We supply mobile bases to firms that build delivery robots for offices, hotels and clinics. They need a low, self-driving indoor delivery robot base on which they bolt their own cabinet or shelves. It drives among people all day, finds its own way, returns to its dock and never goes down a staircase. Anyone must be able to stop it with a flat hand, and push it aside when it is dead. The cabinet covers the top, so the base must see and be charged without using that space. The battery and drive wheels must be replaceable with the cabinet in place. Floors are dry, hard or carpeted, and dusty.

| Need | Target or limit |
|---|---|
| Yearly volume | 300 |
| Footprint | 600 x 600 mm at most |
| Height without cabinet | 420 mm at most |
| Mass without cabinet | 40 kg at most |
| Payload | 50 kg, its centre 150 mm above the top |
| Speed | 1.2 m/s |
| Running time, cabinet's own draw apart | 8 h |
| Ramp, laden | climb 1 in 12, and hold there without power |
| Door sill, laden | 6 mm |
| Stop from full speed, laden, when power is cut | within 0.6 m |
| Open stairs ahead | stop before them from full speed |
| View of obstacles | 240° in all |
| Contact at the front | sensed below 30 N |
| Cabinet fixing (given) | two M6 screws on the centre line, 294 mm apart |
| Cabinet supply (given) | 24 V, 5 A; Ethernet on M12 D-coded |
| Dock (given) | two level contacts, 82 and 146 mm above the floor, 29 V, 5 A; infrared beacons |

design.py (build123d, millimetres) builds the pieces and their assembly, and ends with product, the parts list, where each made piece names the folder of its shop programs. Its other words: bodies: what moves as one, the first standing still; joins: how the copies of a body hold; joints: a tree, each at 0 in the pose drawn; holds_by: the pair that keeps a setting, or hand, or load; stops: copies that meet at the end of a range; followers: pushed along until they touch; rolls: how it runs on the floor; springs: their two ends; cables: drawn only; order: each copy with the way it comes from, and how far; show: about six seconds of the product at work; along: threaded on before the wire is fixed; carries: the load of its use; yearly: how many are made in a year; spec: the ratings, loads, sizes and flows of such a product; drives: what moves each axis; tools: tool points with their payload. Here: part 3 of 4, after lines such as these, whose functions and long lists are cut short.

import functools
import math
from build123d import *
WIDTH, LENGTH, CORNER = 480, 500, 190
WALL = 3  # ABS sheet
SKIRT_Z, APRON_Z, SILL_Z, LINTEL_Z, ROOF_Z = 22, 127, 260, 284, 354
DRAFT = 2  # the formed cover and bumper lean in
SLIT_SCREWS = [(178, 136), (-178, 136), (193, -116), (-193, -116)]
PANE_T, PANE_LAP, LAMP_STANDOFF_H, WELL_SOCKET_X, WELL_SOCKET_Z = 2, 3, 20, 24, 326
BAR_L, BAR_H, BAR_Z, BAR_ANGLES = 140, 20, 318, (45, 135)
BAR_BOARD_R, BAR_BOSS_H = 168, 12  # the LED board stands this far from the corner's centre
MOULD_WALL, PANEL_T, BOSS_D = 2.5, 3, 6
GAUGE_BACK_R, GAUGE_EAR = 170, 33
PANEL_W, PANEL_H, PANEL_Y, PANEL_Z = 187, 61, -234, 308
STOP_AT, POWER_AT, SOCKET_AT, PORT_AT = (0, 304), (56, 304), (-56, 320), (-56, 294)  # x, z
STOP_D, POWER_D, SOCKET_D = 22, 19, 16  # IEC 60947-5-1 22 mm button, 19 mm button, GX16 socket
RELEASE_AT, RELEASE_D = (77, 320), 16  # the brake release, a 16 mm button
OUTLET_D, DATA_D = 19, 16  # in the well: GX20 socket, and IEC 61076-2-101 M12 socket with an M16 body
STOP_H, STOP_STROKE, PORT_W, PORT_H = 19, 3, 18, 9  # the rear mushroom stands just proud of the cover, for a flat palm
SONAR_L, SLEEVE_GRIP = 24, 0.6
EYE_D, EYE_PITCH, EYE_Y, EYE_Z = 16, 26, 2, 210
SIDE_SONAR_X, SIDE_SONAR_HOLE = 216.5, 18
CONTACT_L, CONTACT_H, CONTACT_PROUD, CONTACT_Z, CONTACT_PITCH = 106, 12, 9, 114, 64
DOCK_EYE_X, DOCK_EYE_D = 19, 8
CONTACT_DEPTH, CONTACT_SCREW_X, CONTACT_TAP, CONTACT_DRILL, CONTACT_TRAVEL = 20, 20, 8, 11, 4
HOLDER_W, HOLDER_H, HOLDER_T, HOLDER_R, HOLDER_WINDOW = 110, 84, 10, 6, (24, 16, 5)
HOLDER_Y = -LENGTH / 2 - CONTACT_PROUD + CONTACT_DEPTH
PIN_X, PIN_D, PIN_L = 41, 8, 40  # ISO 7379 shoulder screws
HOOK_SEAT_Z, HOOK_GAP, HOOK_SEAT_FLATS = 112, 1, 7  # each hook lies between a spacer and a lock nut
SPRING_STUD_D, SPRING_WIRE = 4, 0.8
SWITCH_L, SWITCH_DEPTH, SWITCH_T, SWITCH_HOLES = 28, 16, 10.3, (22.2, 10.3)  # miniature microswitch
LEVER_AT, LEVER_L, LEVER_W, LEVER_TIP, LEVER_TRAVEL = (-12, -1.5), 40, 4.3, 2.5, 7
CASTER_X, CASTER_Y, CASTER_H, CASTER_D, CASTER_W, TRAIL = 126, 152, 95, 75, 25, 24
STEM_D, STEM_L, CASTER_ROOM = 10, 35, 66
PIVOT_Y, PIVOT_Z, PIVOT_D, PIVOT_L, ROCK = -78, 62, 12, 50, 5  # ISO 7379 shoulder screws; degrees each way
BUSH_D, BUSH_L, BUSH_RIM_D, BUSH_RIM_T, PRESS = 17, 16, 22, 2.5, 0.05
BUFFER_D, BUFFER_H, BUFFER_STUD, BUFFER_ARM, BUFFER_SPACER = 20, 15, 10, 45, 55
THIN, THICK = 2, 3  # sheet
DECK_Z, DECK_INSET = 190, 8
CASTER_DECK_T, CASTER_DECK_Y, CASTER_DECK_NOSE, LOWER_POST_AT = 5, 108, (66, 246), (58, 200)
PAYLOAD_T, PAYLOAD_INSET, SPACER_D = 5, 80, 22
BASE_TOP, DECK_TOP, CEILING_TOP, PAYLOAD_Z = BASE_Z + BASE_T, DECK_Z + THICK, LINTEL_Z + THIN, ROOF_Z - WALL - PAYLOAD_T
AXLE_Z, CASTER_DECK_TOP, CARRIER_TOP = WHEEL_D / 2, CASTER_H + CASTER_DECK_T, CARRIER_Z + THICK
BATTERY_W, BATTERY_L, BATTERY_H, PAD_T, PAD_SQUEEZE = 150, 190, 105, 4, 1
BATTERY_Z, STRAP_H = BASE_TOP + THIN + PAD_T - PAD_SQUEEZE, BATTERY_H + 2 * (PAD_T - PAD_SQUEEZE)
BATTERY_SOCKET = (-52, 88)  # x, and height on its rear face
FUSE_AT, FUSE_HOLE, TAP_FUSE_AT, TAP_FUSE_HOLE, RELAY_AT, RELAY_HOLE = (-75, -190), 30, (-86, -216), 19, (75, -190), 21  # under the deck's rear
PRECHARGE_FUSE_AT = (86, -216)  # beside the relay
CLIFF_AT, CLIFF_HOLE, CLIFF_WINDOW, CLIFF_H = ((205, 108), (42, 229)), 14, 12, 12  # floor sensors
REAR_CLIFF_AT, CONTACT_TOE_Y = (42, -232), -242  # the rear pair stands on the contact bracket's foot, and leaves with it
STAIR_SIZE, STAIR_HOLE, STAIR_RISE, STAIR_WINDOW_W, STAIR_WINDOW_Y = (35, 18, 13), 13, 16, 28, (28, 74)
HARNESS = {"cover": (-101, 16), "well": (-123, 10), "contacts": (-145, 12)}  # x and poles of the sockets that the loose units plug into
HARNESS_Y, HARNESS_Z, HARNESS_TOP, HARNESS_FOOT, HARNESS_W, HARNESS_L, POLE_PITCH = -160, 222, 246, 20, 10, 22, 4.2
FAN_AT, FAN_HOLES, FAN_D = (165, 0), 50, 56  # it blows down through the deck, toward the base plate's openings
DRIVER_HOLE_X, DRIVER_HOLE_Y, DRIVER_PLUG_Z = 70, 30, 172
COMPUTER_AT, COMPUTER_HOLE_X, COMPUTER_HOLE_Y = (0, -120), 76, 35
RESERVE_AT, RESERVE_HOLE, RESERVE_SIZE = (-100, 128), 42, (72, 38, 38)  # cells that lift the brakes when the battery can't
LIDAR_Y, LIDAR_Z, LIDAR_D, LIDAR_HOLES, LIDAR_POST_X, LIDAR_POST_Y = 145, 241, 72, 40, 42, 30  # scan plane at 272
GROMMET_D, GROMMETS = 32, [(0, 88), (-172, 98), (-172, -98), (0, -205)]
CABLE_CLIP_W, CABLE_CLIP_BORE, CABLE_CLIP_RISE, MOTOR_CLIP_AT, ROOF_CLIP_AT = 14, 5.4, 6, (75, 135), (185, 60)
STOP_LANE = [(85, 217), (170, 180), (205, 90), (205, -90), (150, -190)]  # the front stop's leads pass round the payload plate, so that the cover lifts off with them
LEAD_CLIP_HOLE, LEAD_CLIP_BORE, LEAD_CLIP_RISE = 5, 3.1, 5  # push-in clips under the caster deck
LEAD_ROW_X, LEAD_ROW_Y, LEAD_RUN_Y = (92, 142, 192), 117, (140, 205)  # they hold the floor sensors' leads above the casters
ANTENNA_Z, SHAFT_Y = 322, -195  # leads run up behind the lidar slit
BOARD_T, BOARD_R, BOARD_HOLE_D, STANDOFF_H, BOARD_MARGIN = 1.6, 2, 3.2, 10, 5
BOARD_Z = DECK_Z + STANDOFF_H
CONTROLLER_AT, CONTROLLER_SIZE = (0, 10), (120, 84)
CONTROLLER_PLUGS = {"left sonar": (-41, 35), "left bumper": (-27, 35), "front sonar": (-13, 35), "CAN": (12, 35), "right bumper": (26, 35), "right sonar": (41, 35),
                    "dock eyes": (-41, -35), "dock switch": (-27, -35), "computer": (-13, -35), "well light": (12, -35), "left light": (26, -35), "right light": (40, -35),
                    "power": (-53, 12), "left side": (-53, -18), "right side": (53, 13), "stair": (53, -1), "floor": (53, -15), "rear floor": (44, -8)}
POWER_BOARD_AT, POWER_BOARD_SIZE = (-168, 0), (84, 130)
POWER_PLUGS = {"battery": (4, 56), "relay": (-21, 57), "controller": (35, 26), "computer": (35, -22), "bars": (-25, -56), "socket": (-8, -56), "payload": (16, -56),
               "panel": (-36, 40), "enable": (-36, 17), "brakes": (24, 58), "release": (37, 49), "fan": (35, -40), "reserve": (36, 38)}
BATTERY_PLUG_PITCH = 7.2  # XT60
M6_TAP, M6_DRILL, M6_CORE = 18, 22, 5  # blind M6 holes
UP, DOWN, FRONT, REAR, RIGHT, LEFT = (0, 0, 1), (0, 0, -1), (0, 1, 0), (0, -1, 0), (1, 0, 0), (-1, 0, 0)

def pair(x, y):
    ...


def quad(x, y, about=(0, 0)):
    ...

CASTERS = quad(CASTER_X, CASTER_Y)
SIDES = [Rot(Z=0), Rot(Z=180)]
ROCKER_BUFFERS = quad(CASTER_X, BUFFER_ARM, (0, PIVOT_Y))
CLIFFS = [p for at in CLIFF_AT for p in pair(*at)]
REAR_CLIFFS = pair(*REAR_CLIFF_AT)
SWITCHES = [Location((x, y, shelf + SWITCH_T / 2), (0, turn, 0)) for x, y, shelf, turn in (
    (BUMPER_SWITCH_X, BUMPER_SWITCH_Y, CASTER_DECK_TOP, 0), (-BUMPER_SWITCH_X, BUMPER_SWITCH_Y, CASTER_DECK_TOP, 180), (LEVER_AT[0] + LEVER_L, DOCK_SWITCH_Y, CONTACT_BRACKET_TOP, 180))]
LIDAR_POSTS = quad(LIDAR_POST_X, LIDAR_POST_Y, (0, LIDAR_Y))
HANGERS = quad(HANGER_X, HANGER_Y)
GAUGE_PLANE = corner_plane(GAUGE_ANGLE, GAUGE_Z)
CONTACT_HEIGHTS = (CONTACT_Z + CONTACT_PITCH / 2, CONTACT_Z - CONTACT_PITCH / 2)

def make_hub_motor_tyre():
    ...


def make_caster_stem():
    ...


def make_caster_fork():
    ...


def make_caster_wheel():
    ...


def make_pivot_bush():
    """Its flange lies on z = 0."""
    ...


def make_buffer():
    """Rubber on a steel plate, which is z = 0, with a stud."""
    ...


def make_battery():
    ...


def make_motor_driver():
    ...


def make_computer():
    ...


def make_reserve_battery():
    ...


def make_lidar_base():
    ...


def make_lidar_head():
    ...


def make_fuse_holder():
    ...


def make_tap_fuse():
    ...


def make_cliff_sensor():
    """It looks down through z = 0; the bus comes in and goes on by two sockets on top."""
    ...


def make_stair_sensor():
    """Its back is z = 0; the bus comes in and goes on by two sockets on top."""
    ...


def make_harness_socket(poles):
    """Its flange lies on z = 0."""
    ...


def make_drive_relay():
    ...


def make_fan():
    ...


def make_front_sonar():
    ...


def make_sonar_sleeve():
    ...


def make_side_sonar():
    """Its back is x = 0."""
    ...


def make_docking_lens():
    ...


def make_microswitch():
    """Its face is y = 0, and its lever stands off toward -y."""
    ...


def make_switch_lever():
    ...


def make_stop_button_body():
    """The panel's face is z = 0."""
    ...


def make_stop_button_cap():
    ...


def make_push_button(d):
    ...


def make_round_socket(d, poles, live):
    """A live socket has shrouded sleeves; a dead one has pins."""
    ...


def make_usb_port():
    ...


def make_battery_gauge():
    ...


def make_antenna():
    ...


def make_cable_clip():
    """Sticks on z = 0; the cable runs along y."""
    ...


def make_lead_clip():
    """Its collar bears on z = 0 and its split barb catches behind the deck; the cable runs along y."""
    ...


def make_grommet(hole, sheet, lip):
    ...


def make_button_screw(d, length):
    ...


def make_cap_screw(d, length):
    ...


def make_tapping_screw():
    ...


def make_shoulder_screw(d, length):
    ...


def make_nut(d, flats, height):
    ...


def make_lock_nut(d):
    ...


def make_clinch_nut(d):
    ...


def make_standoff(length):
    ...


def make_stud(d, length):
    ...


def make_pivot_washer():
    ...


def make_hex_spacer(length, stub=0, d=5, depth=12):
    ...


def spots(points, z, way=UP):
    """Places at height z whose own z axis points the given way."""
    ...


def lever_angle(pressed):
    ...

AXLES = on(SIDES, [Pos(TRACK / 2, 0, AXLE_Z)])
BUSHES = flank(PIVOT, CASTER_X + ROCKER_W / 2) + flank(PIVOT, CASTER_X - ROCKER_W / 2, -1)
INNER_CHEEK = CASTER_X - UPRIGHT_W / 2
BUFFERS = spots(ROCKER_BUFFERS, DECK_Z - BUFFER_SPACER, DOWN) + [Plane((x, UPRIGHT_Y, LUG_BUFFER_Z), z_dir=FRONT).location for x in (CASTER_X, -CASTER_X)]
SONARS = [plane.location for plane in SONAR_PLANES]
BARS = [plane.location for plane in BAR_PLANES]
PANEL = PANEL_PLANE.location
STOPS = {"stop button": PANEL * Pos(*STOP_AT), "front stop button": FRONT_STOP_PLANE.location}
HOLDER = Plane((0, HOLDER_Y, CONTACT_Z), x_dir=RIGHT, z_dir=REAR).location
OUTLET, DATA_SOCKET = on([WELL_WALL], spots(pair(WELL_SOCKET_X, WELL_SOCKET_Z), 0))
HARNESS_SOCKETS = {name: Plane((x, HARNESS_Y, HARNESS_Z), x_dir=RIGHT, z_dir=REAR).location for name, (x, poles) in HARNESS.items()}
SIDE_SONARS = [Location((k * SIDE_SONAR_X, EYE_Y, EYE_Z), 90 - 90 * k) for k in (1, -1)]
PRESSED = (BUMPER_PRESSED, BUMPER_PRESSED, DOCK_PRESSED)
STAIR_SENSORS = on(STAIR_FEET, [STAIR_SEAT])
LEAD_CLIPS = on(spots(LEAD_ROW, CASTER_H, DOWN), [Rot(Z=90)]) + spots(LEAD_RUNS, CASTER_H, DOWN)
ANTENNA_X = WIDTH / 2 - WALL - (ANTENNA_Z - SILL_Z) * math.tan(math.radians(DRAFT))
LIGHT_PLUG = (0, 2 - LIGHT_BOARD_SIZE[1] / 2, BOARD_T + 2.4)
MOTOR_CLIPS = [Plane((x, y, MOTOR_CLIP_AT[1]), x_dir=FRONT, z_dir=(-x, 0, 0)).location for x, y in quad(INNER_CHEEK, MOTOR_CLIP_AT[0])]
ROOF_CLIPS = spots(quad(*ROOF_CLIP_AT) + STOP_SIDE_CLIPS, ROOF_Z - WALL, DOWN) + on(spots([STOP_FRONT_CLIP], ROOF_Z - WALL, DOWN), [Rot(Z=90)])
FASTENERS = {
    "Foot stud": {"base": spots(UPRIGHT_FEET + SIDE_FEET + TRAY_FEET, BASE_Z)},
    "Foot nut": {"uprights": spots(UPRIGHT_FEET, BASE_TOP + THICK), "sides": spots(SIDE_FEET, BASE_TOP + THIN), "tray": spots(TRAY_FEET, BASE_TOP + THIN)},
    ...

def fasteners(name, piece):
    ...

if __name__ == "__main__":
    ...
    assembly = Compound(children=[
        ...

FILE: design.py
        *[place * make_hub_motor_tyre() for place in AXLES],  # Hub motor tyre
        *[place * make_caster_stem() for place in spots(CASTERS, 0)],  # Caster stem
        *[place * make_caster_fork() for place in spots(CASTERS, 0)],  # Caster fork
        *[Pos(x, y - TRAIL, CASTER_D / 2) * make_caster_wheel() for x, y in CASTERS],  # Caster wheel
        *[place * make_pivot_bush() for place in BUSHES],  # Pivot bush
        *[place * make_buffer() for place in BUFFERS],  # Rubber buffer
        Pos(Z=BATTERY_Z) * make_battery(),  # Battery-1
        Location((0, 0, DECK_Z), (0, 180, 0)) * make_motor_driver(),  # Motor driver-1
        Pos(*COMPUTER_AT, DECK_TOP) * make_computer(),  # Computer-1
        Pos(*RESERVE_AT, DECK_TOP) * make_reserve_battery(),  # Reserve battery-1
        Pos(0, LIDAR_Y, LIDAR_Z) * make_lidar_base(),  # Lidar base-1
        Pos(0, LIDAR_Y, LIDAR_Z) * make_lidar_head(),  # Lidar head-1
        Location((*FUSE_AT, DECK_Z), (180, 0, 0)) * make_fuse_holder(),  # Main fuse-1
        Location((*TAP_FUSE_AT, DECK_Z), (180, 0, 0)) * make_tap_fuse(),  # Board fuse-1
        Location((*PRECHARGE_FUSE_AT, DECK_Z), (180, 0, 0)) * make_tap_fuse(),  # Precharge fuse-1
        Location((*RELAY_AT, DECK_Z), (180, 0, 0)) * make_drive_relay(),  # Drive relay-1
        *[place * make_cliff_sensor() for place in spots(CLIFFS, BASE_TOP) + spots(REAR_CLIFFS, BASE_TOP + THICK)],  # Floor sensor
        *[place * make_stair_sensor() for place in STAIR_SENSORS],  # Stair sensor
        HARNESS_SOCKETS["cover"] * make_harness_socket(HARNESS["cover"][1]),  # Cover socket-1
        HARNESS_SOCKETS["well"] * make_harness_socket(HARNESS["well"][1]),  # Well socket-1
        HARNESS_SOCKETS["contacts"] * make_harness_socket(HARNESS["contacts"][1]),  # Contacts socket-1
        Pos(*FAN_AT, DECK_TOP) * make_fan(),  # Fan-1
        *[place * make_front_sonar() for place in SONARS],  # Front sonar
        *[place * make_sonar_sleeve() for place in SONARS],  # Sonar sleeve
        *[place * make_side_sonar() for place in SIDE_SONARS],  # Side sonar
        *[Plane.XZ.offset(LENGTH / 2).location * Pos(*p) * make_docking_lens() for p in pair(DOCK_EYE_X, CONTACT_Z)],  # Docking lens
        *[place * make_microswitch() for place in SWITCHES],  # Microswitch
        *[place * Location((*LEVER_AT, 0), -lever_angle(pressed)) * make_switch_lever() for place, pressed in zip(SWITCHES, PRESSED)],  # Switch lever
        *[place * make_stop_button_body() for place in STOPS.values()],  # Stop button body
        *[place * make_stop_button_cap() for place in STOPS.values()],  # Stop button cap
        *[place * Pos(Z=-PANEL_T - 4) * make_nut(STOP_D, 25, 4) for place in STOPS.values()],  # Stop button nut
        PANEL * Pos(*POWER_AT) * make_push_button(POWER_D),  # Power button-1
        PANEL * Pos(*POWER_AT, -PANEL_T - 3) * make_nut(POWER_D, 22, 3),  # Power button nut-1
        PANEL * Pos(*RELEASE_AT) * make_push_button(RELEASE_D),  # Brake release button-1
        PANEL * Pos(*RELEASE_AT, -PANEL_T - 3) * make_nut(RELEASE_D, 19, 3),  # Release button nut-1
        PANEL * Pos(*SOCKET_AT) * make_round_socket(SOCKET_D, 3, False),  # Charge socket-1
        PANEL * Pos(*SOCKET_AT, -PANEL_T - 3) * make_nut(SOCKET_D, 19, 3),  # Socket nut-1
        OUTLET * make_round_socket(OUTLET_D, 3, True),  # Payload socket-1
        OUTLET * Pos(Z=-THIN - 3) * make_nut(OUTLET_D, 22, 3),  # Payload socket nut-1
        DATA_SOCKET * make_round_socket(DATA_D, 4, True),  # Data socket-1
        DATA_SOCKET * Pos(Z=-THIN - 3) * make_nut(DATA_D, 19, 3),  # Data socket nut-1
        PANEL * Pos(*PORT_AT) * make_usb_port(),  # Service port-1
        GAUGE_PLANE.location * Pos(Z=GAUGE_BACK_R) * make_battery_gauge(),  # Battery gauge-1
        *[side * Pos(ANTENNA_X, 0, ANTENNA_Z) * Rot(Y=-90 - DRAFT) * Rot(Z=90) * make_antenna() for side in SIDES],  # Antenna
        *[place * make_cable_clip() for place in MOTOR_CLIPS + ROOF_CLIPS],  # Cable clip
        *[place * make_lead_clip() for place in LEAD_CLIPS],  # Lead clip
        *[place * make_grommet(GROMMET_D, THICK, 2.5) for place in spots(GROMMETS, DECK_Z)],  # Deck grommet
        *[place * make_hex_spacer(SILL_Z - THIN - DECK_TOP) for place in spots(SLIT_SCREWS, DECK_TOP)],  # Floor spacer
        *[place * make_hex_spacer(LIDAR_Z - THICK - DECK_TOP) for place in spots(LIDAR_POSTS, DECK_TOP)],  # Lidar spacer
        *[place * make_hex_spacer(PAYLOAD_Z - CEILING_TOP, PAYLOAD_T) for place in spots(HANGERS, CEILING_TOP)],  # Ceiling spacer
        *[place * make_hex_spacer(BUFFER_SPACER, d=6, depth=M6_TAP) for place in spots(ROCKER_BUFFERS, DECK_Z, DOWN)],  # Buffer spacer
        *[HOLDER * Pos(*p) * make_shoulder_screw(PIN_D, PIN_L) for p in pair(PIN_X, 0)],  # Shoulder screw
        *[HOLDER * place * make_lock_nut(6) for place in spots(pair(PIN_X, 0), -PIN_L - THICK, DOWN)],  # Shoulder nut
        *fasteners("Pivot screw", make_shoulder_screw(PIVOT_D, PIVOT_L)),  # Pivot screw
        *fasteners("Pivot washer", make_pivot_washer()),  # Pivot washer
        *fasteners("Pivot nut", make_lock_nut(10)),  # Pivot nut
        *fasteners("Caster nut", make_lock_nut(STEM_D)),  # Caster nut
        *fasteners("Foot stud", make_stud(5, 15)),  # Foot stud
        *fasteners("Foot nut", make_lock_nut(5)),  # Foot nut
        *fasteners("Post stud", make_stud(6, 18)),  # Post stud
        *fasteners("Frame screw", make_button_screw(5, 12)),  # Frame screw
        *fasteners("Slit screw", make_button_screw(5, 10)),  # Slit screw
        *fasteners("Post screw", make_button_screw(6, 20)),  # Post screw
        *fasteners("Panel screw", make_button_screw(4, 10)),  # Panel screw
        *fasteners("Shell screw", make_button_screw(4, 10)),  # Shell screw
        *fasteners("Block screw", make_button_screw(4, 16)),  # Block screw
        *fasteners("Guide screw", make_button_screw(5, 20)),  # Guide screw
        *fasteners("Board screw", make_button_screw(3, 6)),  # Board screw
        *fasteners("Sensor screw", make_button_screw(3, 8)),  # Sensor screw
        *fasteners("Clamp screw", make_cap_screw(6, 20)),  # Clamp screw
        *fasteners("Switch screw", make_button_screw(3, 16)),  # Switch screw
        *fasteners("Tapping screw", make_tapping_screw()),  # Tapping screw
        *fasteners("Frame nut", make_clinch_nut(5)),  # Frame nut
        *fasteners("Panel nut", make_clinch_nut(4)),  # Panel nut

        *fasteners("Plate nut", make_clinch_nut(6)),  # Plate nut
        *fasteners("Standoff", make_standoff(STANDOFF_H)),  # Standoff
        *fasteners("Lamp standoff", make_standoff(LAMP_STANDOFF_H)),  # Lamp standoff
        *fasteners("Spring stud", make_stud(SPRING_STUD_D, 25)),  # Spring stud
        *fasteners("Anchor spacer", make_nut(4, HOOK_SEAT_FLATS, HOOK_SEAT_Z - CASTER_DECK_TOP)),  # Anchor spacer
        *fasteners("Carrier spacer", make_nut(4, HOOK_SEAT_FLATS, HOOK_SEAT_Z - CARRIER_TOP)),  # Carrier spacer
        *fasteners("Stud nut", make_lock_nut(4)),  # Stud nut
    ])


# ---------------------------------------------------------------- the product

def named(name, *numbers):
    return [f"{name}-{n}" for n in numbers]


def every(name, count):
    return named(name, *range(1, count + 1))


def fixings(name, use, share=0, of=1):
    """The copies of a fastener for one use, or one equal share of them, each with its place."""
    uses = FASTENERS[name]
    first, size = sum(len(uses[u]) for u in list(uses)[:list(uses).index(use)]), len(uses[use]) // of
    return {f"{name}-{first + k + 1}": uses[use][k] for k in range(share * size, (share + 1) * size)}


def put(copies, way=None, travel=400):
    return {"put": copies.split(", ") if isinstance(copies, str) else copies, **({"from": list(way), "travel": travel} if way else {})}


def fit(copies, travel=25):
    """Steps that bring fasteners in along their own axes."""
    ways = {}
    for name, place in copies.items():
        ways.setdefault(tuple(round(v, 4) for v in place.z_axis.direction), []).append(name)
    return [put(names, way, travel) for way, names in ways.items()]


def unit(name, steps, way=None, travel=400):
    """Built aside, then put in."""
    return [{"group": name, "steps": steps}, put([f"@{name}"], way, travel)]


def made(name, material, finish, **more):
    return {name: {"folder": name.lower().replace(" ", "_"), "material": material, "finish": finish, **more}}


def bought(name, sold_as, finish=None, material=None, grams=None, **more):
    facts = {"finish": finish, "material": material, "grams": grams, **more}
    return {name: {"bought": sold_as, **{k: v for k, v in facts.items() if v}}}


def thread(male, d, pitch, start, end):
    return {"male": male, "d": d, "pitch": pitch, "from": start, "to": end}


def axial(male, d, pitch, *spans):
    return [thread(male, d, pitch, (0, 0, a), (0, 0, b)) for a, b in spans]


WHITE, WHITE_PAINT, BLACK_PAINT, BARE = "#eef0f0 plastic", "#eef0f0 paint", "#1c1c1e paint", "aluminium"
STEEL, SHEET = "mild steel S235", "aluminium 5052-H32"
LOCKED = "with nylon locking patch"
HUB_MOTOR = "6.5 inch hub servo motor 24 V 160 W, 8 N m rated, 15 N m peak, 200 rpm, with Hall sensors, 1400-line encoder, two sealed ball bearings and a spring-applied brake of 6 N m"
CASTER = f"swivel caster with M{STEM_D} x {STEM_L} stem, {CASTER_D} mm polyurethane wheel on ball bearings, 60 kg"
LIDAR = "360 degree lidar scanner 5 V 2.5 W, 10 Hz, with motor and encoder"
MICROSWITCH = "miniature microswitch 30 V 3 A, with long overtravel lever"
STOP_BUTTON = "emergency stop button 22 mm, 30 mm mushroom, twist to release, 1 NC 30 V 5 A"
FLOOR_SPACER, LIDAR_SPACER, HANGER = SILL_Z - THIN - DECK_TOP, LIDAR_Z - THICK - DECK_TOP, PAYLOAD_Z - CEILING_TOP

PIECES = {
    **made("Front shell", "ABS", WHITE), **made("Rear shell", "ABS", WHITE), **made("Top cover", "ABS", WHITE), **made("Bumper", "ABS", WHITE),
    **made("Top plate", "aluminium 6061-T6", WHITE_PAINT), **made("Slit floor", SHEET, WHITE_PAINT), **made("Slit ceiling", SHEET, WHITE_PAINT),
    **made("Well", SHEET, "#1595e6 paint"),
    **made("Light bar", "PC", "#bfe8ff plastic"), **made("Gauge bezel", "PA12", "black plastic"),
    **made("Control panel", "ABS", WHITE), **made("Shell clip", "ABS", WHITE), **made("Bumper block", "ABS", WHITE),
    **made("Well pane", "acrylic", "#bfe8ff plastic"),
    **made("Base plate", STEEL, BLACK_PAINT), **made("Front upright", STEEL, BLACK_PAINT), **made("Rear upright", STEEL, BLACK_PAINT),
    **made("Right side upright", STEEL, BLACK_PAINT), **made("Left side upright", STEEL, BLACK_PAINT),
    **made("Bumper carrier", STEEL, "zinc steel"), **made("Contact bracket", STEEL, "zinc steel"), **made("Caster deck", "structural steel S355", "zinc steel"), **made("Plug bracket", SHEET, BARE),
    **made("Middle deck", SHEET, BARE), **made("Payload plate", SHEET, BARE), **made("Plate spacer", SHEET, BARE), **made("Lidar plate", SHEET, BARE),
    **made("Sonar bracket", SHEET, BARE), **made("Stair bracket", SHEET, BARE),
    **made("Battery tray", SHEET, BARE), **made("Battery strap", SHEET, BARE), **made("Battery pad", "foam", "black foam"),
    **made("Upper post", "aluminium 6061-T6", BARE), **made("Lower post", "aluminium 6061-T6", BARE),
    **made("Rocker", "aluminium 6061-T6", BARE), **made("Axle cap", "aluminium 6061-T6", BARE),
    **made("Bumper spring", "spring steel", "steel"), **made("Contact spring", "spring steel", "steel"),
    **made("Guide post", "acetal (POM)", "white plastic"), **made("Guide disc", "acetal (POM)", "white plastic"), **made("Contact bush", "acetal (POM)", "white plastic"),
    **made("Charge bar", "brass C360", "nickel"), **made("Contact holder", "phenolic laminate", "#5a3a22 plastic"),
    **made("Controller board", "FR4", "green"), **made("Power board", "FR4", "green"), **made("Light board", "FR4", "blue"), **made("Docking board", "FR4", "green"),
    **bought("Hub motor stator", HUB_MOTOR, "steel", "steel", 2100), **bought("Hub motor rotor", HUB_MOTOR, "#2a2a2c paint", "aluminium", 1200),
    **bought("Hub motor tyre", HUB_MOTOR, "black rubber", "TPU", 300),
    **bought("Caster stem", CASTER, "zinc steel", "steel", 90, threads=axial(True, STEM_D, 1.5, (CASTER_H, CASTER_H + STEM_L))),
    **bought("Caster fork", CASTER, "zinc steel", "steel", 130), **bought("Caster wheel", CASTER, "#6f7470 rubber", "TPU", 130),
    **bought("Pivot bush", f"flanged sintered bronze bush {PIVOT_D} x {BUSH_D} x {BUSH_L}, oil filled", "bronze", "sintered bronze", 14),
    **bought("Rubber buffer", f"rubber buffer {BUFFER_D} x {BUFFER_H} with stud M6 x {BUFFER_STUD}, 55 Shore A", "black rubber", "rubber", 12, threads=axial(True, 6, 1, (0, -BUFFER_STUD))),
    **bought("Battery", "lithium battery pack 24 V 20 Ah with protection board (BMS) and thermistor", "#2456a8 plastic", "ABS", 4500),
    **bought("Motor driver", "two-channel servo driver 24 V, 15 A rated and 30 A peak each, CAN, with enable input", "#2a2a2c paint", "aluminium", 430),
    **bought("Computer", "fanless navigation computer 12 V 15 W with Wi-Fi", "#55595e paint", "aluminium", 900),
    **bought("Reserve battery", "covered holder with eight CR123A lithium cells in series, 24 V 1.4 Ah", "black plastic", "ABS", 170),
    **bought("Lidar base", LIDAR, "black plastic", "ABS", 110, threads=[thread(False, 3, 0.5, (*p, 0), (*p, 6)) for p in quad(LIDAR_HOLES / 2, LIDAR_HOLES / 2)]),
    **bought("Lidar head", LIDAR, "black plastic", "ABS", 80),
    **bought("Main fuse", "MIDI fuse 40 A 32 V in a covered holder", "black plastic", "PA6-GF30", 45),
    **bought("Board fuse", "blade fuse 15 A 32 V in a covered holder", "black plastic", "PA6-GF30", 15),
    **bought("Precharge fuse", "blade fuse 2 A 32 V in a covered holder", "black plastic", "PA6-GF30", 15),
    **bought("Drive relay", "power relay 24 V coil, 70 A contact, with keyed socket", "black plastic", "PBT-GF30", 60),
    **bought("Floor sensor", "infrared time-of-flight cliff sensor 5 V 0.1 W, RS485", "black plastic", "ABS", 8),
    **bought("Stair sensor", "infrared time-of-flight range sensor, 2 degree beam, 8 m, 100 Hz, 5 V 0.35 W, RS485", "black plastic", "ABS", 8,
             threads=[thread(False, 3, 0.5, (*p, 0), (*p, 6)) for p in pair(STAIR_HOLE, 0)]),
    **{k: v for name, (x, poles) in HARNESS.items() for k, v in bought(f"{name.title()} socket", f"keyed snap-in panel connector, {poles} poles, 4.2 mm pitch, 9 A", "white plastic", "PA6", poles).items()},
    **bought("Fan", "fan 60 x 10, 12 V 1.2 W", "black plastic", "PBT-GF30", 30),
    **bought("Front sonar", "sealed ultrasonic range sensor 26 mm, 5 V 0.1 W, RS485", "black plastic", "ABS", 22),
    **bought("Sonar sleeve", "rubber sleeve for a 26 mm ultrasonic sensor", "black rubber", "rubber", 3),
    **bought("Side sonar", "twin ultrasonic range sensor, 16 mm eyes, 5 V 0.1 W, RS485", "black plastic", "ABS", 18,
             threads=[thread(False, 3, 0.5, (0, y, 0), (6, y, 0)) for y in (SIDE_SONAR_HOLE, -SIDE_SONAR_HOLE)]),
    **bought("Docking lens", "infrared window, lens cap 8 mm", "#2b2226 plastic", "PC", 0.3),
    **bought("Microswitch", MICROSWITCH, "black plastic", "PBT-GF30", 6), **bought("Switch lever", MICROSWITCH, "stainless steel", "stainless steel", 1),
    **bought("Stop button body", STOP_BUTTON, "black plastic", "PA6-GF30", 30, threads=axial(True, STOP_D, 1, (0, -16))),
    **bought("Stop button cap", STOP_BUTTON, "#7a1420 plastic", "PC", 8),
    **bought("Stop button nut", "panel nut M22x1", "nickel", "brass", 5, threads=axial(False, STOP_D, 1, (0, 4))),
    **bought("Power button", "latching metal push switch 19 mm, 30 V 3 A, with blue ring", "stainless steel", "stainless steel", 22, threads=axial(True, POWER_D, 1, (0, -16))),
    **bought("Power button nut", "panel nut M19x1", "nickel", "brass", 3, threads=axial(False, POWER_D, 1, (0, 3))),
    **bought("Brake release button", "momentary metal push switch 16 mm, 1 NO and 1 NC, 30 V 3 A", "#5b94c4 paint", "aluminium", 12, threads=axial(True, RELEASE_D, 1, (0, -16))),
    **bought("Release button nut", "panel nut M16x1", "nickel", "brass", 3, threads=axial(False, RELEASE_D, 1, (0, 3))),
    **bought("Charge socket", "GX16 keyed panel socket, 3 pins, 7 A", "#34363a paint", "zinc", 12, threads=axial(True, SOCKET_D, 1, (0, -11))),
    **bought("Payload socket", "GX20 keyed panel socket, 3 shrouded sleeves, 10 A", "nickel", "zinc", 18, threads=axial(True, OUTLET_D, 1, (0, -11))),
    **bought("Payload socket nut", "panel nut M19x1", "nickel", "brass", 3, threads=axial(False, OUTLET_D, 1, (0, 3))),
    **bought("Data socket", "M12 D-coded Ethernet panel socket, 4 shrouded sleeves", "nickel", "brass", 14, threads=axial(True, DATA_D, 1.5, (0, -11))),
    **bought("Data socket nut", "panel nut M16x1.5", "nickel", "brass", 3, threads=axial(False, DATA_D, 1.5, (0, 3))),
    **bought("Socket nut", "panel nut M16x1", "nickel", "brass", 3, threads=axial(False, SOCKET_D, 1, (0, 3))),
    **bought("Service port", "USB type A snap-in panel socket", "black plastic", "PVC", 8),
    **bought("Battery gauge", "battery gauge display 8 to 60 V 0.2 W", "#4a2622 plastic", "PC", 20),
    **bought("Antenna", "self-adhesive Wi-Fi antenna with coaxial lead", "black plastic", "PET", 2),
    **bought("Cable clip", "self-adhesive cable clip, 5 mm", "white plastic", "PA6", 0.7),
    **bought("Lead clip", "push-in cable clip, 3 mm, for a 5 mm hole in 5 mm plate", "black plastic", "PA6", 0.4),
    **bought("Deck grommet", "rubber grommet for a 32 mm hole", "black rubber", "rubber", 5), **bought("Corner seal", "bead of silicone sealant", "#1595e6 rubber", "silicone", 2),
    **bought("Floor spacer", f"hex spacer M5 x {FLOOR_SPACER}, female both ends", "zinc steel", "steel", 24, threads=axial(False, 5, 0.8, (0, 12), (FLOOR_SPACER, FLOOR_SPACER - 12))),
    **bought("Lidar spacer", f"hex spacer M5 x {LIDAR_SPACER}, female both ends", "zinc steel", "steel", 16, threads=axial(False, 5, 0.8, (0, 12), (LIDAR_SPACER, LIDAR_SPACER - 12))),
    **bought("Ceiling spacer", f"hex spacer M5 x {HANGER}, male and female", "zinc steel", "steel", 25,
             threads=axial(False, 5, 0.8, (0, 12)) + axial(True, 5, 0.8, (HANGER, HANGER + PAYLOAD_T))),
    **bought("Buffer spacer", f"hex spacer M6 x {BUFFER_SPACER}, female both ends", "zinc steel", "steel", 30, threads=axial(False, 6, 1, (0, M6_TAP), (BUFFER_SPACER, BUFFER_SPACER - M6_TAP))),
    **{k: v for name, length, grams in (("Anchor spacer", HOOK_SEAT_Z - CASTER_DECK_TOP, 3), ("Carrier spacer", HOOK_SEAT_Z - CARRIER_TOP, 1.2))
       for k, v in bought(name, f"hex spacer M4 x {length}, tapped through", "zinc steel", "steel", grams, threads=axial(False, 4, 0.7, (0, length))).items()},
    **bought("Pivot screw", f"ISO 7379 shoulder screw {PIVOT_D} x {PIVOT_L}, M10", "blackened steel", "steel", 68, threads=axial(True, 10, 1.5, (-PIVOT_L, -PIVOT_L - 16))),
    **bought("Pivot washer", "ISO7089 M10"), **bought("Pivot nut", "ISO7040 M10"), **bought("Caster nut", "ISO7040 M10"),
    **bought("Foot stud", "STUD M5x15"), **bought("Foot nut", "ISO7040 M5"), **bought("Post stud", "STUD M6x18"),
    **bought("Shoulder screw", f"ISO 7379 shoulder screw {PIN_D} x {PIN_L}, M6", "blackened steel", "steel", 23, threads=axial(True, 6, 1, (-PIN_L, -PIN_L - 11))),
    **bought("Shoulder nut", "ISO7040 M6"), **bought("Stud nut", "ISO10511 M4"), **bought("Spring stud", "STUD M4x25"), **bought("Standoff", f"STANDOFF M3x{STANDOFF_H}"),
    **bought("Lamp standoff", f"STANDOFF M3x{LAMP_STANDOFF_H}"),
    **bought("Frame screw", f"ISO7380 M5x12 {LOCKED}"), **bought("Slit screw", f"ISO7380 M5x10 {LOCKED}", "blackened steel"), **bought("Post screw", f"ISO7380 M6x20 {LOCKED}"),
    **bought("Panel screw", f"ISO7380 M4x10 {LOCKED}", "zinc steel"), **bought("Shell screw", f"ISO7380 M4x10 {LOCKED}", "blackened steel"), **bought("Block screw", f"ISO7380 M4x16 {LOCKED}"),
    **bought("Guide screw", f"ISO7380 M5x20 {LOCKED}"), **bought("Board screw", f"ISO7380 M3x6 {LOCKED}"), **bought("Sensor screw", "ISO7380 M3x8"),
    **bought("Clamp screw", f"ISO4762 M6x20 {LOCKED}", "blackened steel"), **bought("Switch screw", f"ISO7380 M3x16 {LOCKED}"), **bought("Tapping screw", "TAPPING 2.9x9.5"),
    **bought("Frame nut", "CLINCH M5"), **bought("Panel nut", "CLINCH M4"), **bought("Plate nut", "CLINCH M6"),
}

HANDS = ("right", "left")
CORNERS = ("front right", "front left", "rear left", "rear right")
REAR_CASTERS, ROCKER_STOPS = (4, 3), ((1, 4), (2, 3))  # the copies on each hand
LEVERS = ("right bumper switch", "left bumper switch", "dock switch")

# The clinch nuts, studs and standoffs of each sheet piece
CLINCHED = {
    "Base plate-1": fixings("Foot stud", "base") | fixings("Post stud", "base") | fixings("Frame nut", "base") | fixings("Panel nut", "base"),
    **{f"Front upright-{k + 1}": fixings("Post stud", "uprights", k, 4) | fixings("Plate nut", "tongues", k, 2) | fixings("Plate nut", "buffers", k, 2) for k in range(2)},
    **{f"Rear upright-{k + 1}": fixings("Post stud", "uprights", k + 2, 4) for k in range(2)},
    **{f"{hand.title()} side upright-1": fixings("Panel nut", "side tabs", k, 2) | fixings("Panel nut", "side webs", k, 2) for k, hand in enumerate(HANDS)},
    "Caster deck-1": fixings("Frame nut", "guides") | fixings("Spring stud", "anchor"),
    "Bumper carrier-1": fixings("Panel nut", "carrier") | fixings("Spring stud", "carrier"),
    "Contact bracket-1": fixings("Panel nut", "contact bracket"),
    **{f"Stair bracket-{k + 1}": fixings("Panel nut", "stair brackets", k, 2) for k in range(2)},
    "Middle deck-1": fixings("Panel nut", "deck") | fixings("Standoff", "deck") | fixings("Post stud", "deck"),
    "Payload plate-1": fixings("Plate nut", "top plate"),
    "Well-1": fixings("Panel nut", "well") | fixings("Lamp standoff", "well"),
}


def clinched(copy):
    return [put(copy), *fit(CLINCHED[copy])]


def outward(place, k=1):
    return [round(k * v, 4) for v in place.z_axis.direction]


def switch_steps(numbers, use):
    return [*(put(f"Microswitch-{n}, Switch lever-{n}", UP, 30) for n in numbers), *fit(fixings("Switch screw", use))]


def upright_steps(name, k, clip):
    return unit(f"{name.lower()} {k + 1}", [*clinched(f"{name}-{k + 1}"), put(f"Cable clip-{clip + 1}", outward(MOTOR_CLIPS[clip]), 15)], UP)


def rocker_steps(k):
    return unit(f"{HANDS[k]} rocker", [put(f"Rocker-{k + 1}"), *(put(f"Pivot bush-{n + 1}", outward(BUSHES[n]), 30) for n in (k, k + 2))], REAR)


def wheel_steps(k):
    """From below, as in service."""
    n = k + 1
    return [put(f"Hub motor stator-{n}, Hub motor rotor-{n}, Hub motor tyre-{n}", DOWN, 200), put(f"Axle cap-{n}", DOWN, 80), *fit(fixings("Clamp screw", "axles", k, 2), 70)]


def light_steps(k):
    steps = [put(f"Light bar-{k + 1}"), put(f"Light board-{k + 1}", outward(BARS[k], -1), 30), *fit(fixings("Tapping screw", "light bars", k, 2))]
    return unit(f"{HANDS[k]} light", steps, outward(BARS[k], -1), 60)


def stair_steps(k):
    steps = [*clinched(f"Stair bracket-{k + 1}"), put(f"Stair sensor-{k + 1}", outward(STAIR_SENSORS[k]), 30), *fit(fixings("Board screw", "stair sensors", k, 2))]
    return unit(f"{HANDS[k]} stair sensor", steps, UP)


ORDER = [
    *clinched("Base plate-1"),
    put(every("Floor sensor", 4) + every("Lower post", 2), UP), *fit(fixings("Panel screw", "floor sensors")),
    *upright_steps("Rear upright", 0, 2), *upright_steps("Rear upright", 1, 3), *fit(fixings("Foot nut", "uprights", 1, 2)),
    *rocker_steps(0), *rocker_steps(1), *fit(fixings("Pivot screw", "rockers"), 80), *fit(fixings("Pivot washer", "rockers")), *fit(fixings("Pivot nut", "rockers")),
    *unit("tray", [put("Battery tray-1"), put("Battery pad-1", UP, 40)], UP), *fit(fixings("Foot nut", "tray")),
    *unit("front frame", [*clinched("Caster deck-1"), put(every("Lead clip", len(LEAD_CLIPS)), DOWN, 20), *upright_steps("Front upright", 0, 0), *upright_steps("Front upright", 1, 1),
                          *fit(fixings("Post screw", "tongues")), put(named("Rubber buffer", 5, 6), FRONT, 20)], UP),
    *fit(fixings("Foot nut", "uprights", 0, 2) | fixings("Post screw", "lower posts")),
    *(put(f"Caster stem-{n}, Caster fork-{n}, Caster wheel-{n}", DOWN, 150) for n in range(1, 5)), *fit(fixings("Caster nut", "casters"), 35),
    *(step for hand in HANDS for step in unit(f"{hand} side", clinched(f"{hand.title()} side upright-1"), UP)), *fit(fixings("Foot nut", "sides")),
    put(every("Guide post", 4), UP), *unit("carrier", clinched("Bumper carrier-1"), UP), put(every("Guide disc", 4), UP), *fit(fixings("Guide screw", "guides")),
    *switch_steps((1, 2), "bumper"), *fit(fixings("Anchor spacer", "anchor") | fixings("Carrier spacer", "carrier")),
    put(every("Bumper spring", 2), UP), *fit(fixings("Stud nut", "anchor") | fixings("Stud nut", "carrier")),
    # Battery and contacts go in from the rear, and in service come out that way, with only the rear shell off
    *unit("battery", [put("Battery strap-1"), put("Battery pad-2", DOWN, 150), put("Battery-1", DOWN, 150)], REAR), *fit(fixings("Frame screw", "strap")),
    {"group": "contacts", "steps": [
        *clinched("Contact bracket-1"), put(named("Floor sensor", 5, 6), UP, 30), *fit(fixings("Panel screw", "rear floor sensors")),
        *switch_steps((3,), "dock"), put(every("Contact spring", 2), REAR, 60),
        *unit("holder", [put("Contact holder-1"), put(every("Contact bush", 2), FRONT, 60), put(every("Charge bar", 2), REAR, 40), *fit(fixings("Block screw", "bars")),
                         put("Docking board-1", REAR, 40), *fit(fixings("Sensor screw", "docking board"))], REAR, 80),
        put(every("Shoulder screw", 2), REAR, 80), put(every("Shoulder nut", 2), FRONT, 25)]},
    {"put": ["@contacts"], "path": [[0, 0, 6], [0, -400, 0]]}, *fit(fixings("Frame screw", "contacts")),
    *unit("deck", [
        *clinched("Middle deck-1"), put(every("Deck grommet", 4), UP, 25),
        put("Motor driver-1, Main fuse-1, Board fuse-1, Precharge fuse-1, Drive relay-1", DOWN, 50), *fit(fixings("Panel screw", "driver") | fixings("Panel screw", "fuses and relay"), 45),
        put(every("Buffer spacer", 4), DOWN, 30), put(every("Rubber buffer", 4), DOWN, 20),
        put(every("Floor spacer", 4) + every("Lidar spacer", 4), UP, 30), *fit(fixings("Frame screw", "spacers")),
        put("Plug bracket-1", UP, 30), *fit(fixings("Panel screw", "plug bracket"), 60), put("Cover socket-1, Well socket-1, Contacts socket-1", REAR, 30)], UP),
    put(every("Upper post", 4), UP), put(every("Sonar bracket", 2), UP), *fit(fixings("Panel screw", "side tabs"), 60),
    {"put": ["Side sonar-1"], "path": [[0, -50, 0], [0, 0, 200]]}, {"put": ["Side sonar-2"], "path": [[0, -50, 0], [0, 0, 200]]}, *fit(fixings("Board screw", "side sonars")),
    put("Controller board-1, Power board-1, Computer-1, Reserve battery-1, Fan-1", UP),
    *fit(fixings("Board screw", "deck") | fixings("Panel screw", "computer") | fixings("Panel screw", "reserve battery") | fixings("Block screw", "fan"), 60),
    *unit("lidar", [put("Lidar plate-1"), put("Lidar base-1, Lidar head-1", UP, 30), *fit(fixings("Sensor screw", "lidar"))], UP), *fit(fixings("Frame screw", "lidar plate"), 60),
    # Every plug on the deck is made before the slit floor covers it; well and cover plug in later, from the rear
    put("Slit floor-1", UP), *fit(fixings("Slit screw", "floor")),
    *unit("upper deck", [
        put("Slit ceiling-1"), *stair_steps(0), *stair_steps(1), *fit(fixings("Panel screw", "stair brackets")),
        *unit("well", [*clinched("Well-1"), put(every("Corner seal", 4), UP, 80), put("Well pane-1", RIGHT, 30), put("Light board-3", RIGHT, 30), *fit(fixings("Board screw", "well")),
                       put("Payload socket-1, Data socket-1", FRONT, 30), put("Payload socket nut-1, Data socket nut-1", REAR, 25)], UP), *fit(fixings("Panel screw", "well")),
        *unit("payload plate", [*clinched("Payload plate-1"), put(every("Ceiling spacer", 4), DOWN, 20)], UP), *fit(fixings("Frame screw", "ceiling"))], UP),
    put(every("Plate spacer", 6), UP, 30), *fit(fixings("Post screw", "post heads")),
    *unit("cover", [
        put("Top cover-1"), *light_steps(0), *light_steps(1),
        *unit("gauge", [put("Gauge bezel-1"), put("Battery gauge-1", outward(GAUGE_PLANE.location, -1), 30), *fit(fixings("Tapping screw", "gauge"))], outward(GAUGE_PLANE.location, -1), 60),
        *unit("controls", [put("Control panel-1"), put("Stop button body-1, Stop button cap-1", REAR, 80), put("Power button-1, Brake release button-1, Charge socket-1, Service port-1", REAR, 80),
                           put("Stop button nut-1, Power button nut-1, Release button nut-1, Socket nut-1", FRONT, 50)], FRONT, 80),
        put("Stop button body-2, Stop button cap-2", outward(STOPS["front stop button"]), 80), put("Stop button nut-2", outward(STOPS["front stop button"], -1), 50),
        put("Antenna-1", LEFT, 30), put("Antenna-2", RIGHT, 30), put(named("Cable clip", *range(5, 12)), DOWN, 20)], UP), *fit(fixings("Panel screw", "cover")),
    put("Top plate-1", UP, 50), *fit(fixings("Clamp screw", "top plate")),
    # Wheels, shells and bumper go in last, and come out again with the frame and the top left standing
    *wheel_steps(0), *wheel_steps(1),
    *unit("rear", [put("Rear shell-1"), put(named("Shell clip", 3, 4), FRONT, 300), put(every("Docking lens", 2), REAR, 20)], REAR),
    *unit("front", [put("Front shell-1"), put(named("Shell clip", 1, 2), REAR, 300),
                    *(put(f"{name}-{k + 1}", outward(place), 40) for name in ("Sonar sleeve", "Front sonar") for k, place in enumerate(SONARS))], FRONT),
    *fit(fixings("Shell screw", "shells") | fixings("Panel screw", "shells")),
    *unit("bumper", [put("Bumper-1"), put(every("Bumper block", 4), DOWN, 80)], FRONT), *fit(fixings("Block screw", "bumper"), 70),
]


def lead(d, finish, *corners, starts_on="frame", held=1):
    """A cable through corners, which it rounds at 3.4 diameters; its first points move with the body that it starts on."""
    line = [Vector(p) for p in corners]
    ways = [(b - a).normalized() for a, b in zip(line, line[1:])]
    points = [(line[0], ways[0])]
    for corner, come, go in zip(line[1:], ways, ways[1:]):
        reach = 3.4 * d * math.tan(math.radians(come.get_angle(go) / 2))
        points += [(p, way) for p, way in ((corner - come * reach, come), (corner + go * reach, go)) if (p - points[-1][0]).length > 2]
    points += [(line[-1], ways[-1])]
    return {"d": d, "finish": finish, "through": [[starts_on if k < held else "frame", [round(v, 2) for v in p], [round(v, 3) for v in way]] for k, (p, way) in enumerate(points)]}


def twin(d, *corners, **words):
    """Feed and return side by side."""
    return [lead(d, finish, *((x + k, y + k, z + k * (0 < n < len(corners) - 1)) for n, (x, y, z) in enumerate(corners)), **words) for finish, k in ((RED, -0.4 * d), (BLACK, 0.4 * d))]


def plug(board_at, plugs, name, lane, shift=0):
    """From a lane above the deck down to a socket on a board."""
    x, y = board_at[0] + plugs[name][0] + shift, board_at[1] + plugs[name][1]
    return [(x, y, lane), (x, y, BOARD_Z + BOARD_T)]


to_controller = functools.partial(plug, CONTROLLER_AT, CONTROLLER_PLUGS)
to_power = functools.partial(plug, POWER_BOARD_AT, POWER_PLUGS)


def riser(grommet, dx, dy, low, high):
    x, y = GROMMETS[grommet]
    return [(x + dx, y + dy, low), (x + dx, y + dy, high)]


def along(place, *points):
    return [tuple((place * Pos(*p)).position) for p in points]


def shaft(x, high, low):
    """Down the closed rear, behind the lidar slit."""
    return [(x, SHAFT_Y, high), (x, SHAFT_Y, low)]


def pole(socket, row, side, y):
    x, poles = HARNESS[socket]
    return x + side * POLE_PITCH / 2, y, HARNESS_Z + (row - (poles / 2 - 1) / 2) * POLE_PITCH


def down_into(socket, row, high):
    """Down the closed rear and into a socket of the plug bracket; the lower rows come down further back."""
    x, y, z = pole(socket, row, 0, SHAFT_Y - 11 + row * 3.3)
    return [(x, y, high), (x, y, z), pole(socket, row, 0, HARNESS_Y)]


def from_contacts(dx, dy, row, side=0):
    """Up through the rear grommet and along the deck's edge to the contacts' socket."""
    x, y, z = pole("contacts", row, side, SHAFT_Y)
    return [*riser(3, dx, dy, 180, z), (-35, -218 + side, z), (x + 17, -214 + side, z), (x, y, z), pole("contacts", row, side, HARNESS_Y)]


def out_of(socket, row, side=0):
    return [pole(socket, row, side, HARNESS_Y + HARNESS_L + reach) for reach in (0, 14)]


RED, BLACK, GREY, BLUE, YELLOW = "red rubber", "black rubber", "grey rubber", "blue rubber", "yellow rubber"
POLE_X, POLE_Y, POLE_Z, COMPUTER_Z = BATTERY_SOCKET[0], -BATTERY_L / 2 - 6, BATTERY_Z + BATTERY_SOCKET[1] - 3, DECK_TOP + 20
(FUSE_X, FUSE_Y), (TAP_X, TAP_Y), (RELAY_X, RELAY_Y) = FUSE_AT, TAP_FUSE_AT, RELAY_AT
FUSE_Z, RELAY_Z, CLIFF_Z, ROOF_LEAD_Z = DECK_Z - 20, DECK_Z - 29, BASE_TOP + CLIFF_H, ROOF_Z - WALL - CABLE_CLIP_RISE
(SIDE_CLIFF_X, SIDE_CLIFF_Y), (FRONT_CLIFF_X, FRONT_CLIFF_Y), (REAR_CLIFF_X, REAR_CLIFF_Y) = *CLIFF_AT, REAR_CLIFF_AT
(PRECHARGE_X, PRECHARGE_Y), CLIPPED_Z, STAIR_SOCKET = PRECHARGE_FUSE_AT, CASTER_H - LEAD_CLIP_RISE, (STAIR_SIZE[1] / 2 + 2, STAIR_SIZE[2] / 2)
COMPUTER_FRONT, COMPUTER_REAR = COMPUTER_AT[1] + 58, COMPUTER_AT[1] - 58
MOTOR_LEAD_X, TERMINAL = INNER_CHEEK - CABLE_CLIP_RISE, (SWITCH_L / 2 + 4, 6, 0)

# Rails and what they feed:
#   24 V, battery, 40 A main fuse: drive relay, then the servo driver (4 mm2 wires); it feeds each hub motor by a phase lead (15 A, 18 A peak),
#       and reads Hall sensors and encoder by a second lead, whose two brake cores branch off at the driver's plug to the power board.
#   24 V, relay's output, 2 A precharge fuse at the tap: the thin wire by which the power board charges the driver through 22 ohms (1.3 A at first)
#       before the relay closes, and senses it; the controller won't start if the open relay still passes voltage.
#   24 V, main fuse, 15 A board fuse at the tap, power board (1.5 mm2): the power button switches it. Payload socket 5 A (7 A fuse), battery gauge.
#   24 V, 1.1 A, the stop loop through the closed contacts of both stop buttons and the brake release: the relay's coil, the driver's enable input and, by a switch on the
#       power board, both brakes (0.25 A each to lift, then held at half voltage). Stop button, fuse or battery: whichever opens it cuts the drives and lets the springs
#       brake the wheels at once, 12 N m or 145 N in all, which stops 85 kg from 1.2 m/s in 0.7 s and holds it twice over on a ramp of 1 in 12. The computer stays on.
#   24 V, 1.1 A, from ahead of the main switch: the brake release's open contact. While it is held, it lifts both brakes and keeps the drives cut, with the stop
#       pressed or the power off; behind a blown fuse or a pack that has cut out, the reserve cells feed it through a diode of their own.
#   29 V, 5 A in, power board: charge socket and charge bars each through diodes of their own, so both are dead to the touch and charge a robot that is off or flat.
#       The charger's plug bridges the socket's third pin to minus: that holds the relay open and the brakes set, whatever the controller asks, and tells it why.
#   12 V, 3 A, power board: computer 1.3 A (which feeds the lidar, 5 V 0.5 A, by USB), fan 0.1 A, three light boards 0.06 A each, by way of the controller's 0.5 A fuse.
#   5 V, 1 A, made on the controller: its own 3.3 V, five sonars, six floor sensors and two stair sensors on RS485 (0.4 A), docking board.
#       Bumper and dock switches go to the controller's inputs.
#   Data: computer to controller by serial, controller to driver by CAN; computer to service port, data socket and two antennas.
# The controller's limits: 1 m/s2; 1.2 m/s only while both stair sensors find the floor; when one loses it, the wheel brakes stop the robot within 540, with 0.1 s of delay;
#       0.2 m/s otherwise, from which the floor sensors and brakes stop it within 32, with the same delay; 0.2 m/s in reverse, which is only for docking;
#       0.05 m/s from 100 before anything that the lidar or the sonars see ahead.
# Cover, well and contacts unplug at the plug bracket and at the computer's back; the front sonars unplug at their own backs.
CABLES = [
    lead(4.5, RED, (POLE_X - 7, POLE_Y, POLE_Z), (POLE_X - 7, -130, POLE_Z), (FUSE_X - 17, -150, FUSE_Z), (FUSE_X - 17, FUSE_Y + 6, FUSE_Z)),
    lead(4.5, RED, (FUSE_X + 17, FUSE_Y + 6, FUSE_Z), (FUSE_X + 17, -158, FUSE_Z), (RELAY_X - 7, -158, RELAY_Z), (RELAY_X - 7, RELAY_Y + 12, RELAY_Z)),
    lead(4.5, RED, (RELAY_X + 7, RELAY_Y + 12, RELAY_Z), (RELAY_X + 7, -140, RELAY_Z), (46, -100, DRIVER_PLUG_Z), (46, -56, DRIVER_PLUG_Z)),
    lead(4.5, BLACK, (POLE_X + 7, POLE_Y, POLE_Z), (POLE_X + 7, -135, POLE_Z), (36, -120, DRIVER_PLUG_Z), (36, -56, DRIVER_PLUG_Z)),
    lead(3, RED, (FUSE_X + 17, FUSE_Y - 6, FUSE_Z), (FUSE_X + 17, TAP_Y, FUSE_Z + 2), (TAP_X + 14, TAP_Y, FUSE_Z + 2)),
    lead(3, RED, (TAP_X - 14, TAP_Y, FUSE_Z + 2), (TAP_X - 32, TAP_Y, FUSE_Z + 2), (-167, -160, FUSE_Z + 2), *riser(2, 5, -4, FUSE_Z + 2, 236), *to_power("battery", 236, BATTERY_PLUG_PITCH / 2)),
    lead(3, BLACK, (POLE_X, POLE_Y, POLE_Z + 8), (POLE_X, -116, POLE_Z + 8), (POLE_X, -116, 178), (-140, -105, 178), *riser(2, -2, 4, 178, 236), *to_power("battery", 236, -BATTERY_PLUG_PITCH / 2)),
    lead(3, YELLOW, (RELAY_X - 12, RELAY_Y, RELAY_Z), (RELAY_X - 35, RELAY_Y, RELAY_Z + 6), (20, -140, 181), (-179, -140, 181), *riser(2, -7, -4, 179, 228), *to_power("relay", 228)),
    lead(3, RED, (RELAY_X + 12, RELAY_Y, RELAY_Z), (RELAY_X + 41, RELAY_Y, RELAY_Z), (PRECHARGE_X + 30, PRECHARGE_Y, FUSE_Z + 2), (PRECHARGE_X + 14, PRECHARGE_Y, FUSE_Z + 2)),
    lead(2, RED, (PRECHARGE_X - 14, PRECHARGE_Y, FUSE_Z + 2), (36, PRECHARGE_Y, FUSE_Z + 2), (16, -143, 181), (-182, -143, 181), *riser(2, -10, -1, 179, 224), *to_power("relay", 224, 2.5)),
    lead(3, YELLOW, (-41, 56, DRIVER_PLUG_Z), (-41, 108, DRIVER_PLUG_Z), *riser(1, -3, 6, DRIVER_PLUG_Z, 219), *to_power("enable", 219)),
    *(lead(2.5, RED, (k * DRIVER_HOLE_X, 17, DRIVER_PLUG_Z + 3), (k * 84, 17, DRIVER_PLUG_Z + 3), *way, (-86 + 2 * k, 100 + 2 * k, 182), *riser(1, 5, 1 + 2 * k, 182, 232),
           *to_power("brakes", 232, 3.75 * k)) for k, way in ((1, [(84, 62, 182), (-84, 62, 182)]), (-1, [(-88, 50, 182)]))),
    # Each motor lead runs in a bend that gives with the rocker, and rises through a clip
    *(lead(d, finish, (k * 112, y0, AXLE_Z), (k * 84, y0, AXLE_Z), *((k * MOTOR_LEAD_X, y, z) for y, z in ((y1, AXLE_Z), (y1, DRIVER_PLUG_Z), (y2, DRIVER_PLUG_Z))),
           (k * DRIVER_HOLE_X, y2, DRIVER_PLUG_Z), starts_on=f"{hand} rocker", held=3)
      for k, hand in zip((1, -1), HANDS) for d, finish, y0, y1, y2 in ((5, BLACK, -2, -MOTOR_CLIP_AT[0], -10), (3.5, GREY, 2.7, MOTOR_CLIP_AT[0], 10))),
    lead(3, BLUE, (3, 56, DRIVER_PLUG_Z), *riser(0, 3, -8, DRIVER_PLUG_Z, 224), *to_controller("CAN", 224)),
    *(lead(3, GREY, *along(SONARS[n], (0, 0, -SONAR_L), (0, 0, -SONAR_L - 30)), *riser(0, dx, dy, 177, 226), *to_controller(name, 226))
      for n, name, dx, dy in ((0, "right sonar", 8, -1), (1, "front sonar", -1, 2), (2, "left sonar", -8, -1))),
    # The front floor sensors are fed in the middle and chained outward; their leads lie in clips under the caster deck, 13 above the casters' wheels
    lead(3, GREY, (-FRONT_CLIFF_X + 5, FRONT_CLIFF_Y, CLIFF_Z), (-FRONT_CLIFF_X + 5, FRONT_CLIFF_Y, 72), (0, FRONT_CLIFF_Y - 4, CLIPPED_Z), (0, CASTER_DECK_Y - 5, CLIPPED_Z),
         (0, CASTER_DECK_Y - 5, 150), *riser(0, -4, -7, 164, 241), *to_controller("floor", 241)),
    lead(3, GREY, *((k * FRONT_CLIFF_X, FRONT_CLIFF_Y + 4, CLIFF_Z + rise) for k, rise in ((1, 0), (1, 14), (-1, 14), (-1, 0)))),
    *(lead(3, GREY, *((k * x, y, z) for x, y, z in ((SIDE_CLIFF_X, SIDE_CLIFF_Y + 4, CLIFF_Z), (SIDE_CLIFF_X, LEAD_ROW_Y, CLIPPED_Z), (FRONT_CLIFF_X, LEAD_ROW_Y, CLIPPED_Z),
                                                   (FRONT_CLIFF_X, FRONT_CLIFF_Y - 4, CLIPPED_Z), (FRONT_CLIFF_X, FRONT_CLIFF_Y - 4, CLIFF_Z)))) for k in (1, -1)),
    *(lead(2, YELLOW, (x, y, z), (x, y, 156), *riser(0, 5 * k, 8, 156, 232), *to_controller(f"{hand} bumper", 232))
      for k, hand, place in zip((1, -1), HANDS, SWITCHES) for x, y, z in along(place, TERMINAL)),
    *(lead(3, GREY, *along(place, (7, 0, 13), (7, 0, 36)), (k * 130, -4, EYE_Z + 36), *to_controller(f"{hand} side", EYE_Z + 36)) for k, hand, place in zip((1, -1), HANDS, SIDE_SONARS)),
    lead(4, BLACK, *to_power("controller", 228)[::-1], *to_controller("power", 228)),
    lead(3.5, BLACK, (-58, COMPUTER_FRONT, COMPUTER_Z), (-58, -46, COMPUTER_Z), (-100, -46, 230), *to_power("computer", 230)),
    lead(2.5, BLUE, (-10, COMPUTER_FRONT, COMPUTER_Z), (-10, -48, COMPUTER_Z), (-10, -48, 234), *to_controller("computer", 234)),
    lead(3, BLUE, (58, COMPUTER_FRONT, COMPUTER_Z), (58, -46, COMPUTER_Z), (70, -20, 236), (70, 60, 236), (0, 80, LIDAR_Z + 7), (0, LIDAR_Y - 40, LIDAR_Z + 7)),
    lead(2.5, BLACK, (FAN_AT[0] - 30, FAN_AT[1] - 16, DECK_TOP + 5), (105, FAN_AT[1] - 16, DECK_TOP + 5), (105, FAN_AT[1] - 16, 250), *to_power("fan", 250)),
    # From the contacts to their socket, and on to the boards
    *(lead(3, finish, (-CONTACT_SCREW_X, HOLDER_Y + HOLDER_T + 2.2, z), (-CONTACT_SCREW_X, y, z), (-CONTACT_SCREW_X, y, 166), *from_contacts(dx, dy, 3, side), starts_on="contacts")
      for finish, z, y, dx, dy, side in ((RED, CONTACT_HEIGHTS[0], -186, -7, 0, -1), (BLACK, CONTACT_HEIGHTS[1], -178, -2, 5, 1))),
    *twin(2.2, (0, HOLDER_Y, CONTACT_Z), (0, -184, CONTACT_Z), (0, -184, 160), *from_contacts(3, 0, 1.5), starts_on="contacts"),
    lead(2, YELLOW, *along(SWITCHES[2], TERMINAL), *from_contacts(8, -6, 0)),
    lead(3, GREY, *((k * REAR_CLIFF_X, REAR_CLIFF_Y - 4, CLIFF_Z + THICK + rise) for k, rise in ((1, 0), (1, 14), (-1, 14), (-1, 0)))),
    lead(3, GREY, (REAR_CLIFF_X, REAR_CLIFF_Y + 4, CLIFF_Z + THICK), (REAR_CLIFF_X, REAR_CLIFF_Y + 4, 58), (14, -214, 80), (14, -184, 80), (14, -184, 166), *from_contacts(6, 7, 4.5)),
    lead(3, GREY, *out_of("contacts", 4.5), (-100, -104, 236), (-80, -56, 227), (30, -52, 227), *to_controller("rear floor", 227)),
    *(lead(3, finish, *out_of("contacts", 3, side), (-146 + 2 * side, -66 + 2 * side, 222), *to_power("bars", 222, 2 * side)) for finish, side in ((RED, -1), (BLACK, 1))),

    *twin(2.2, *out_of("contacts", 1.5), (-106, -100, 222), (-98, -56, 222), *to_controller("dock eyes", 222)),
    lead(2, YELLOW, *out_of("contacts", 0), (-104, -106, 214), (-94, -38, 217), *to_controller("dock switch", 218)),
    # From the cover to its socket, and on to the boards
    lead(2.5, YELLOW, (0, PANEL_Y + 30, STOP_AT[1] - 9), (0, PANEL_Y + 30, 274), *down_into("cover", 4, 274)),
    # The front stop lies in the loop between the rear one and the brake release; its two cores run round under the cover's roof, one above the other
    *(lead(2, YELLOW, *along(STOPS["front stop button"], *start), *((x, y, ROOF_LEAD_Z + rise) for x, y in (*STOP_LANE, end[:2])), end)
      for rise, start, end in ((1.2, ((0, 9, -30), (0, 29, -30)), (0, PANEL_Y + 30, STOP_AT[1] + 9)),
                               (-1.2, ((-9, 0, -30), (-30, 0, -30), (-30, 26.5, -30)), (RELEASE_AT[0], PANEL_Y + 28, RELEASE_AT[1] + 6)))),
    lead(2.5, YELLOW, (RELEASE_AT[0], PANEL_Y + 32, RELEASE_AT[1]), (RELEASE_AT[0], -186, RELEASE_AT[1]), (RELEASE_AT[0] - 30, -186, 296), *down_into("cover", 6, 296)),
    lead(2.5, YELLOW, (POWER_AT[0], PANEL_Y + 30, POWER_AT[1] - 7.5), (POWER_AT[0], PANEL_Y + 30, 266), *down_into("cover", 5, 266)),
    lead(2, BLACK, *along(GAUGE_PLANE.location, (0, 0, GAUGE_BACK_R - BOARD_T), (0, 0, GAUGE_BACK_R - 11)), (-134.5, SHAFT_Y, 256), *down_into("cover", 3, 250)),
    lead(3.5, RED, (SOCKET_AT[0], PANEL_Y + 16, SOCKET_AT[1]), (SOCKET_AT[0], -192, SOCKET_AT[1]), *down_into("cover", 2, SOCKET_AT[1])),
    *(core for k, row, place in zip((1, -1), (0, 1), BARS)
      for core in twin(1.5, *along(place * Pos(Z=BAR_BOARD_R - BOARD_T), LIGHT_PLUG, (0, -20, LIGHT_PLUG[2])), (k * ROOF_CLIP_AT[0], 130, BAR_Z - 20), (k * ROOF_CLIP_AT[0], 90, ROOF_LEAD_Z),
                       (k * ROOF_CLIP_AT[0], -90, ROOF_LEAD_Z), (k * 125, -180, ROOF_LEAD_Z - 3), *down_into("cover", row, ROOF_LEAD_Z - 3))),
    lead(3.5, YELLOW, *out_of("cover", 4), (-146, -104, 246), *to_power("panel", 246)),
    lead(2.5, YELLOW, *out_of("cover", 6), (-104, -100, 254), (-108, 49, 254), *to_power("release", 254)),
    lead(2.5, RED, (RESERVE_AT[0], RESERVE_AT[1] - RESERVE_SIZE[1] / 2, 216), (RESERVE_AT[0], 60, 216), *to_power("reserve", 216)),
    lead(3.5, RED, *out_of("cover", 2), (-146, -110, 230), (-152, -78, 231), *to_power("socket", 231)),
    *(core for row, hand, lane in zip((0, 1), HANDS, (240, 245)) for core in twin(1.5, *out_of("cover", row), (-86, -70, lane), (-76, -52, lane), *to_controller(f"{hand} light", lane))),
    lead(3, BLUE, (PORT_AT[0], PANEL_Y + 20, PORT_AT[1] - PORT_H / 2), (PORT_AT[0], PANEL_Y + 20, 262), (PORT_AT[0], SHAFT_Y - 10, 240), (-36, SHAFT_Y - 10, COMPUTER_Z),
         (-36, COMPUTER_REAR, COMPUTER_Z)),
    *(lead(1.2, BLACK, (k * (ANTENNA_X - 0.5), -23, ANTENNA_Z), (k * (ANTENNA_X - 4), -60, ANTENNA_Z), (k * 200, -140, 305), *shaft(k * 80, 305, COMPUTER_Z), (k * 58, SHAFT_Y, COMPUTER_Z), (k * 58, COMPUTER_REAR, COMPUTER_Z))
      for k in (1, -1)),
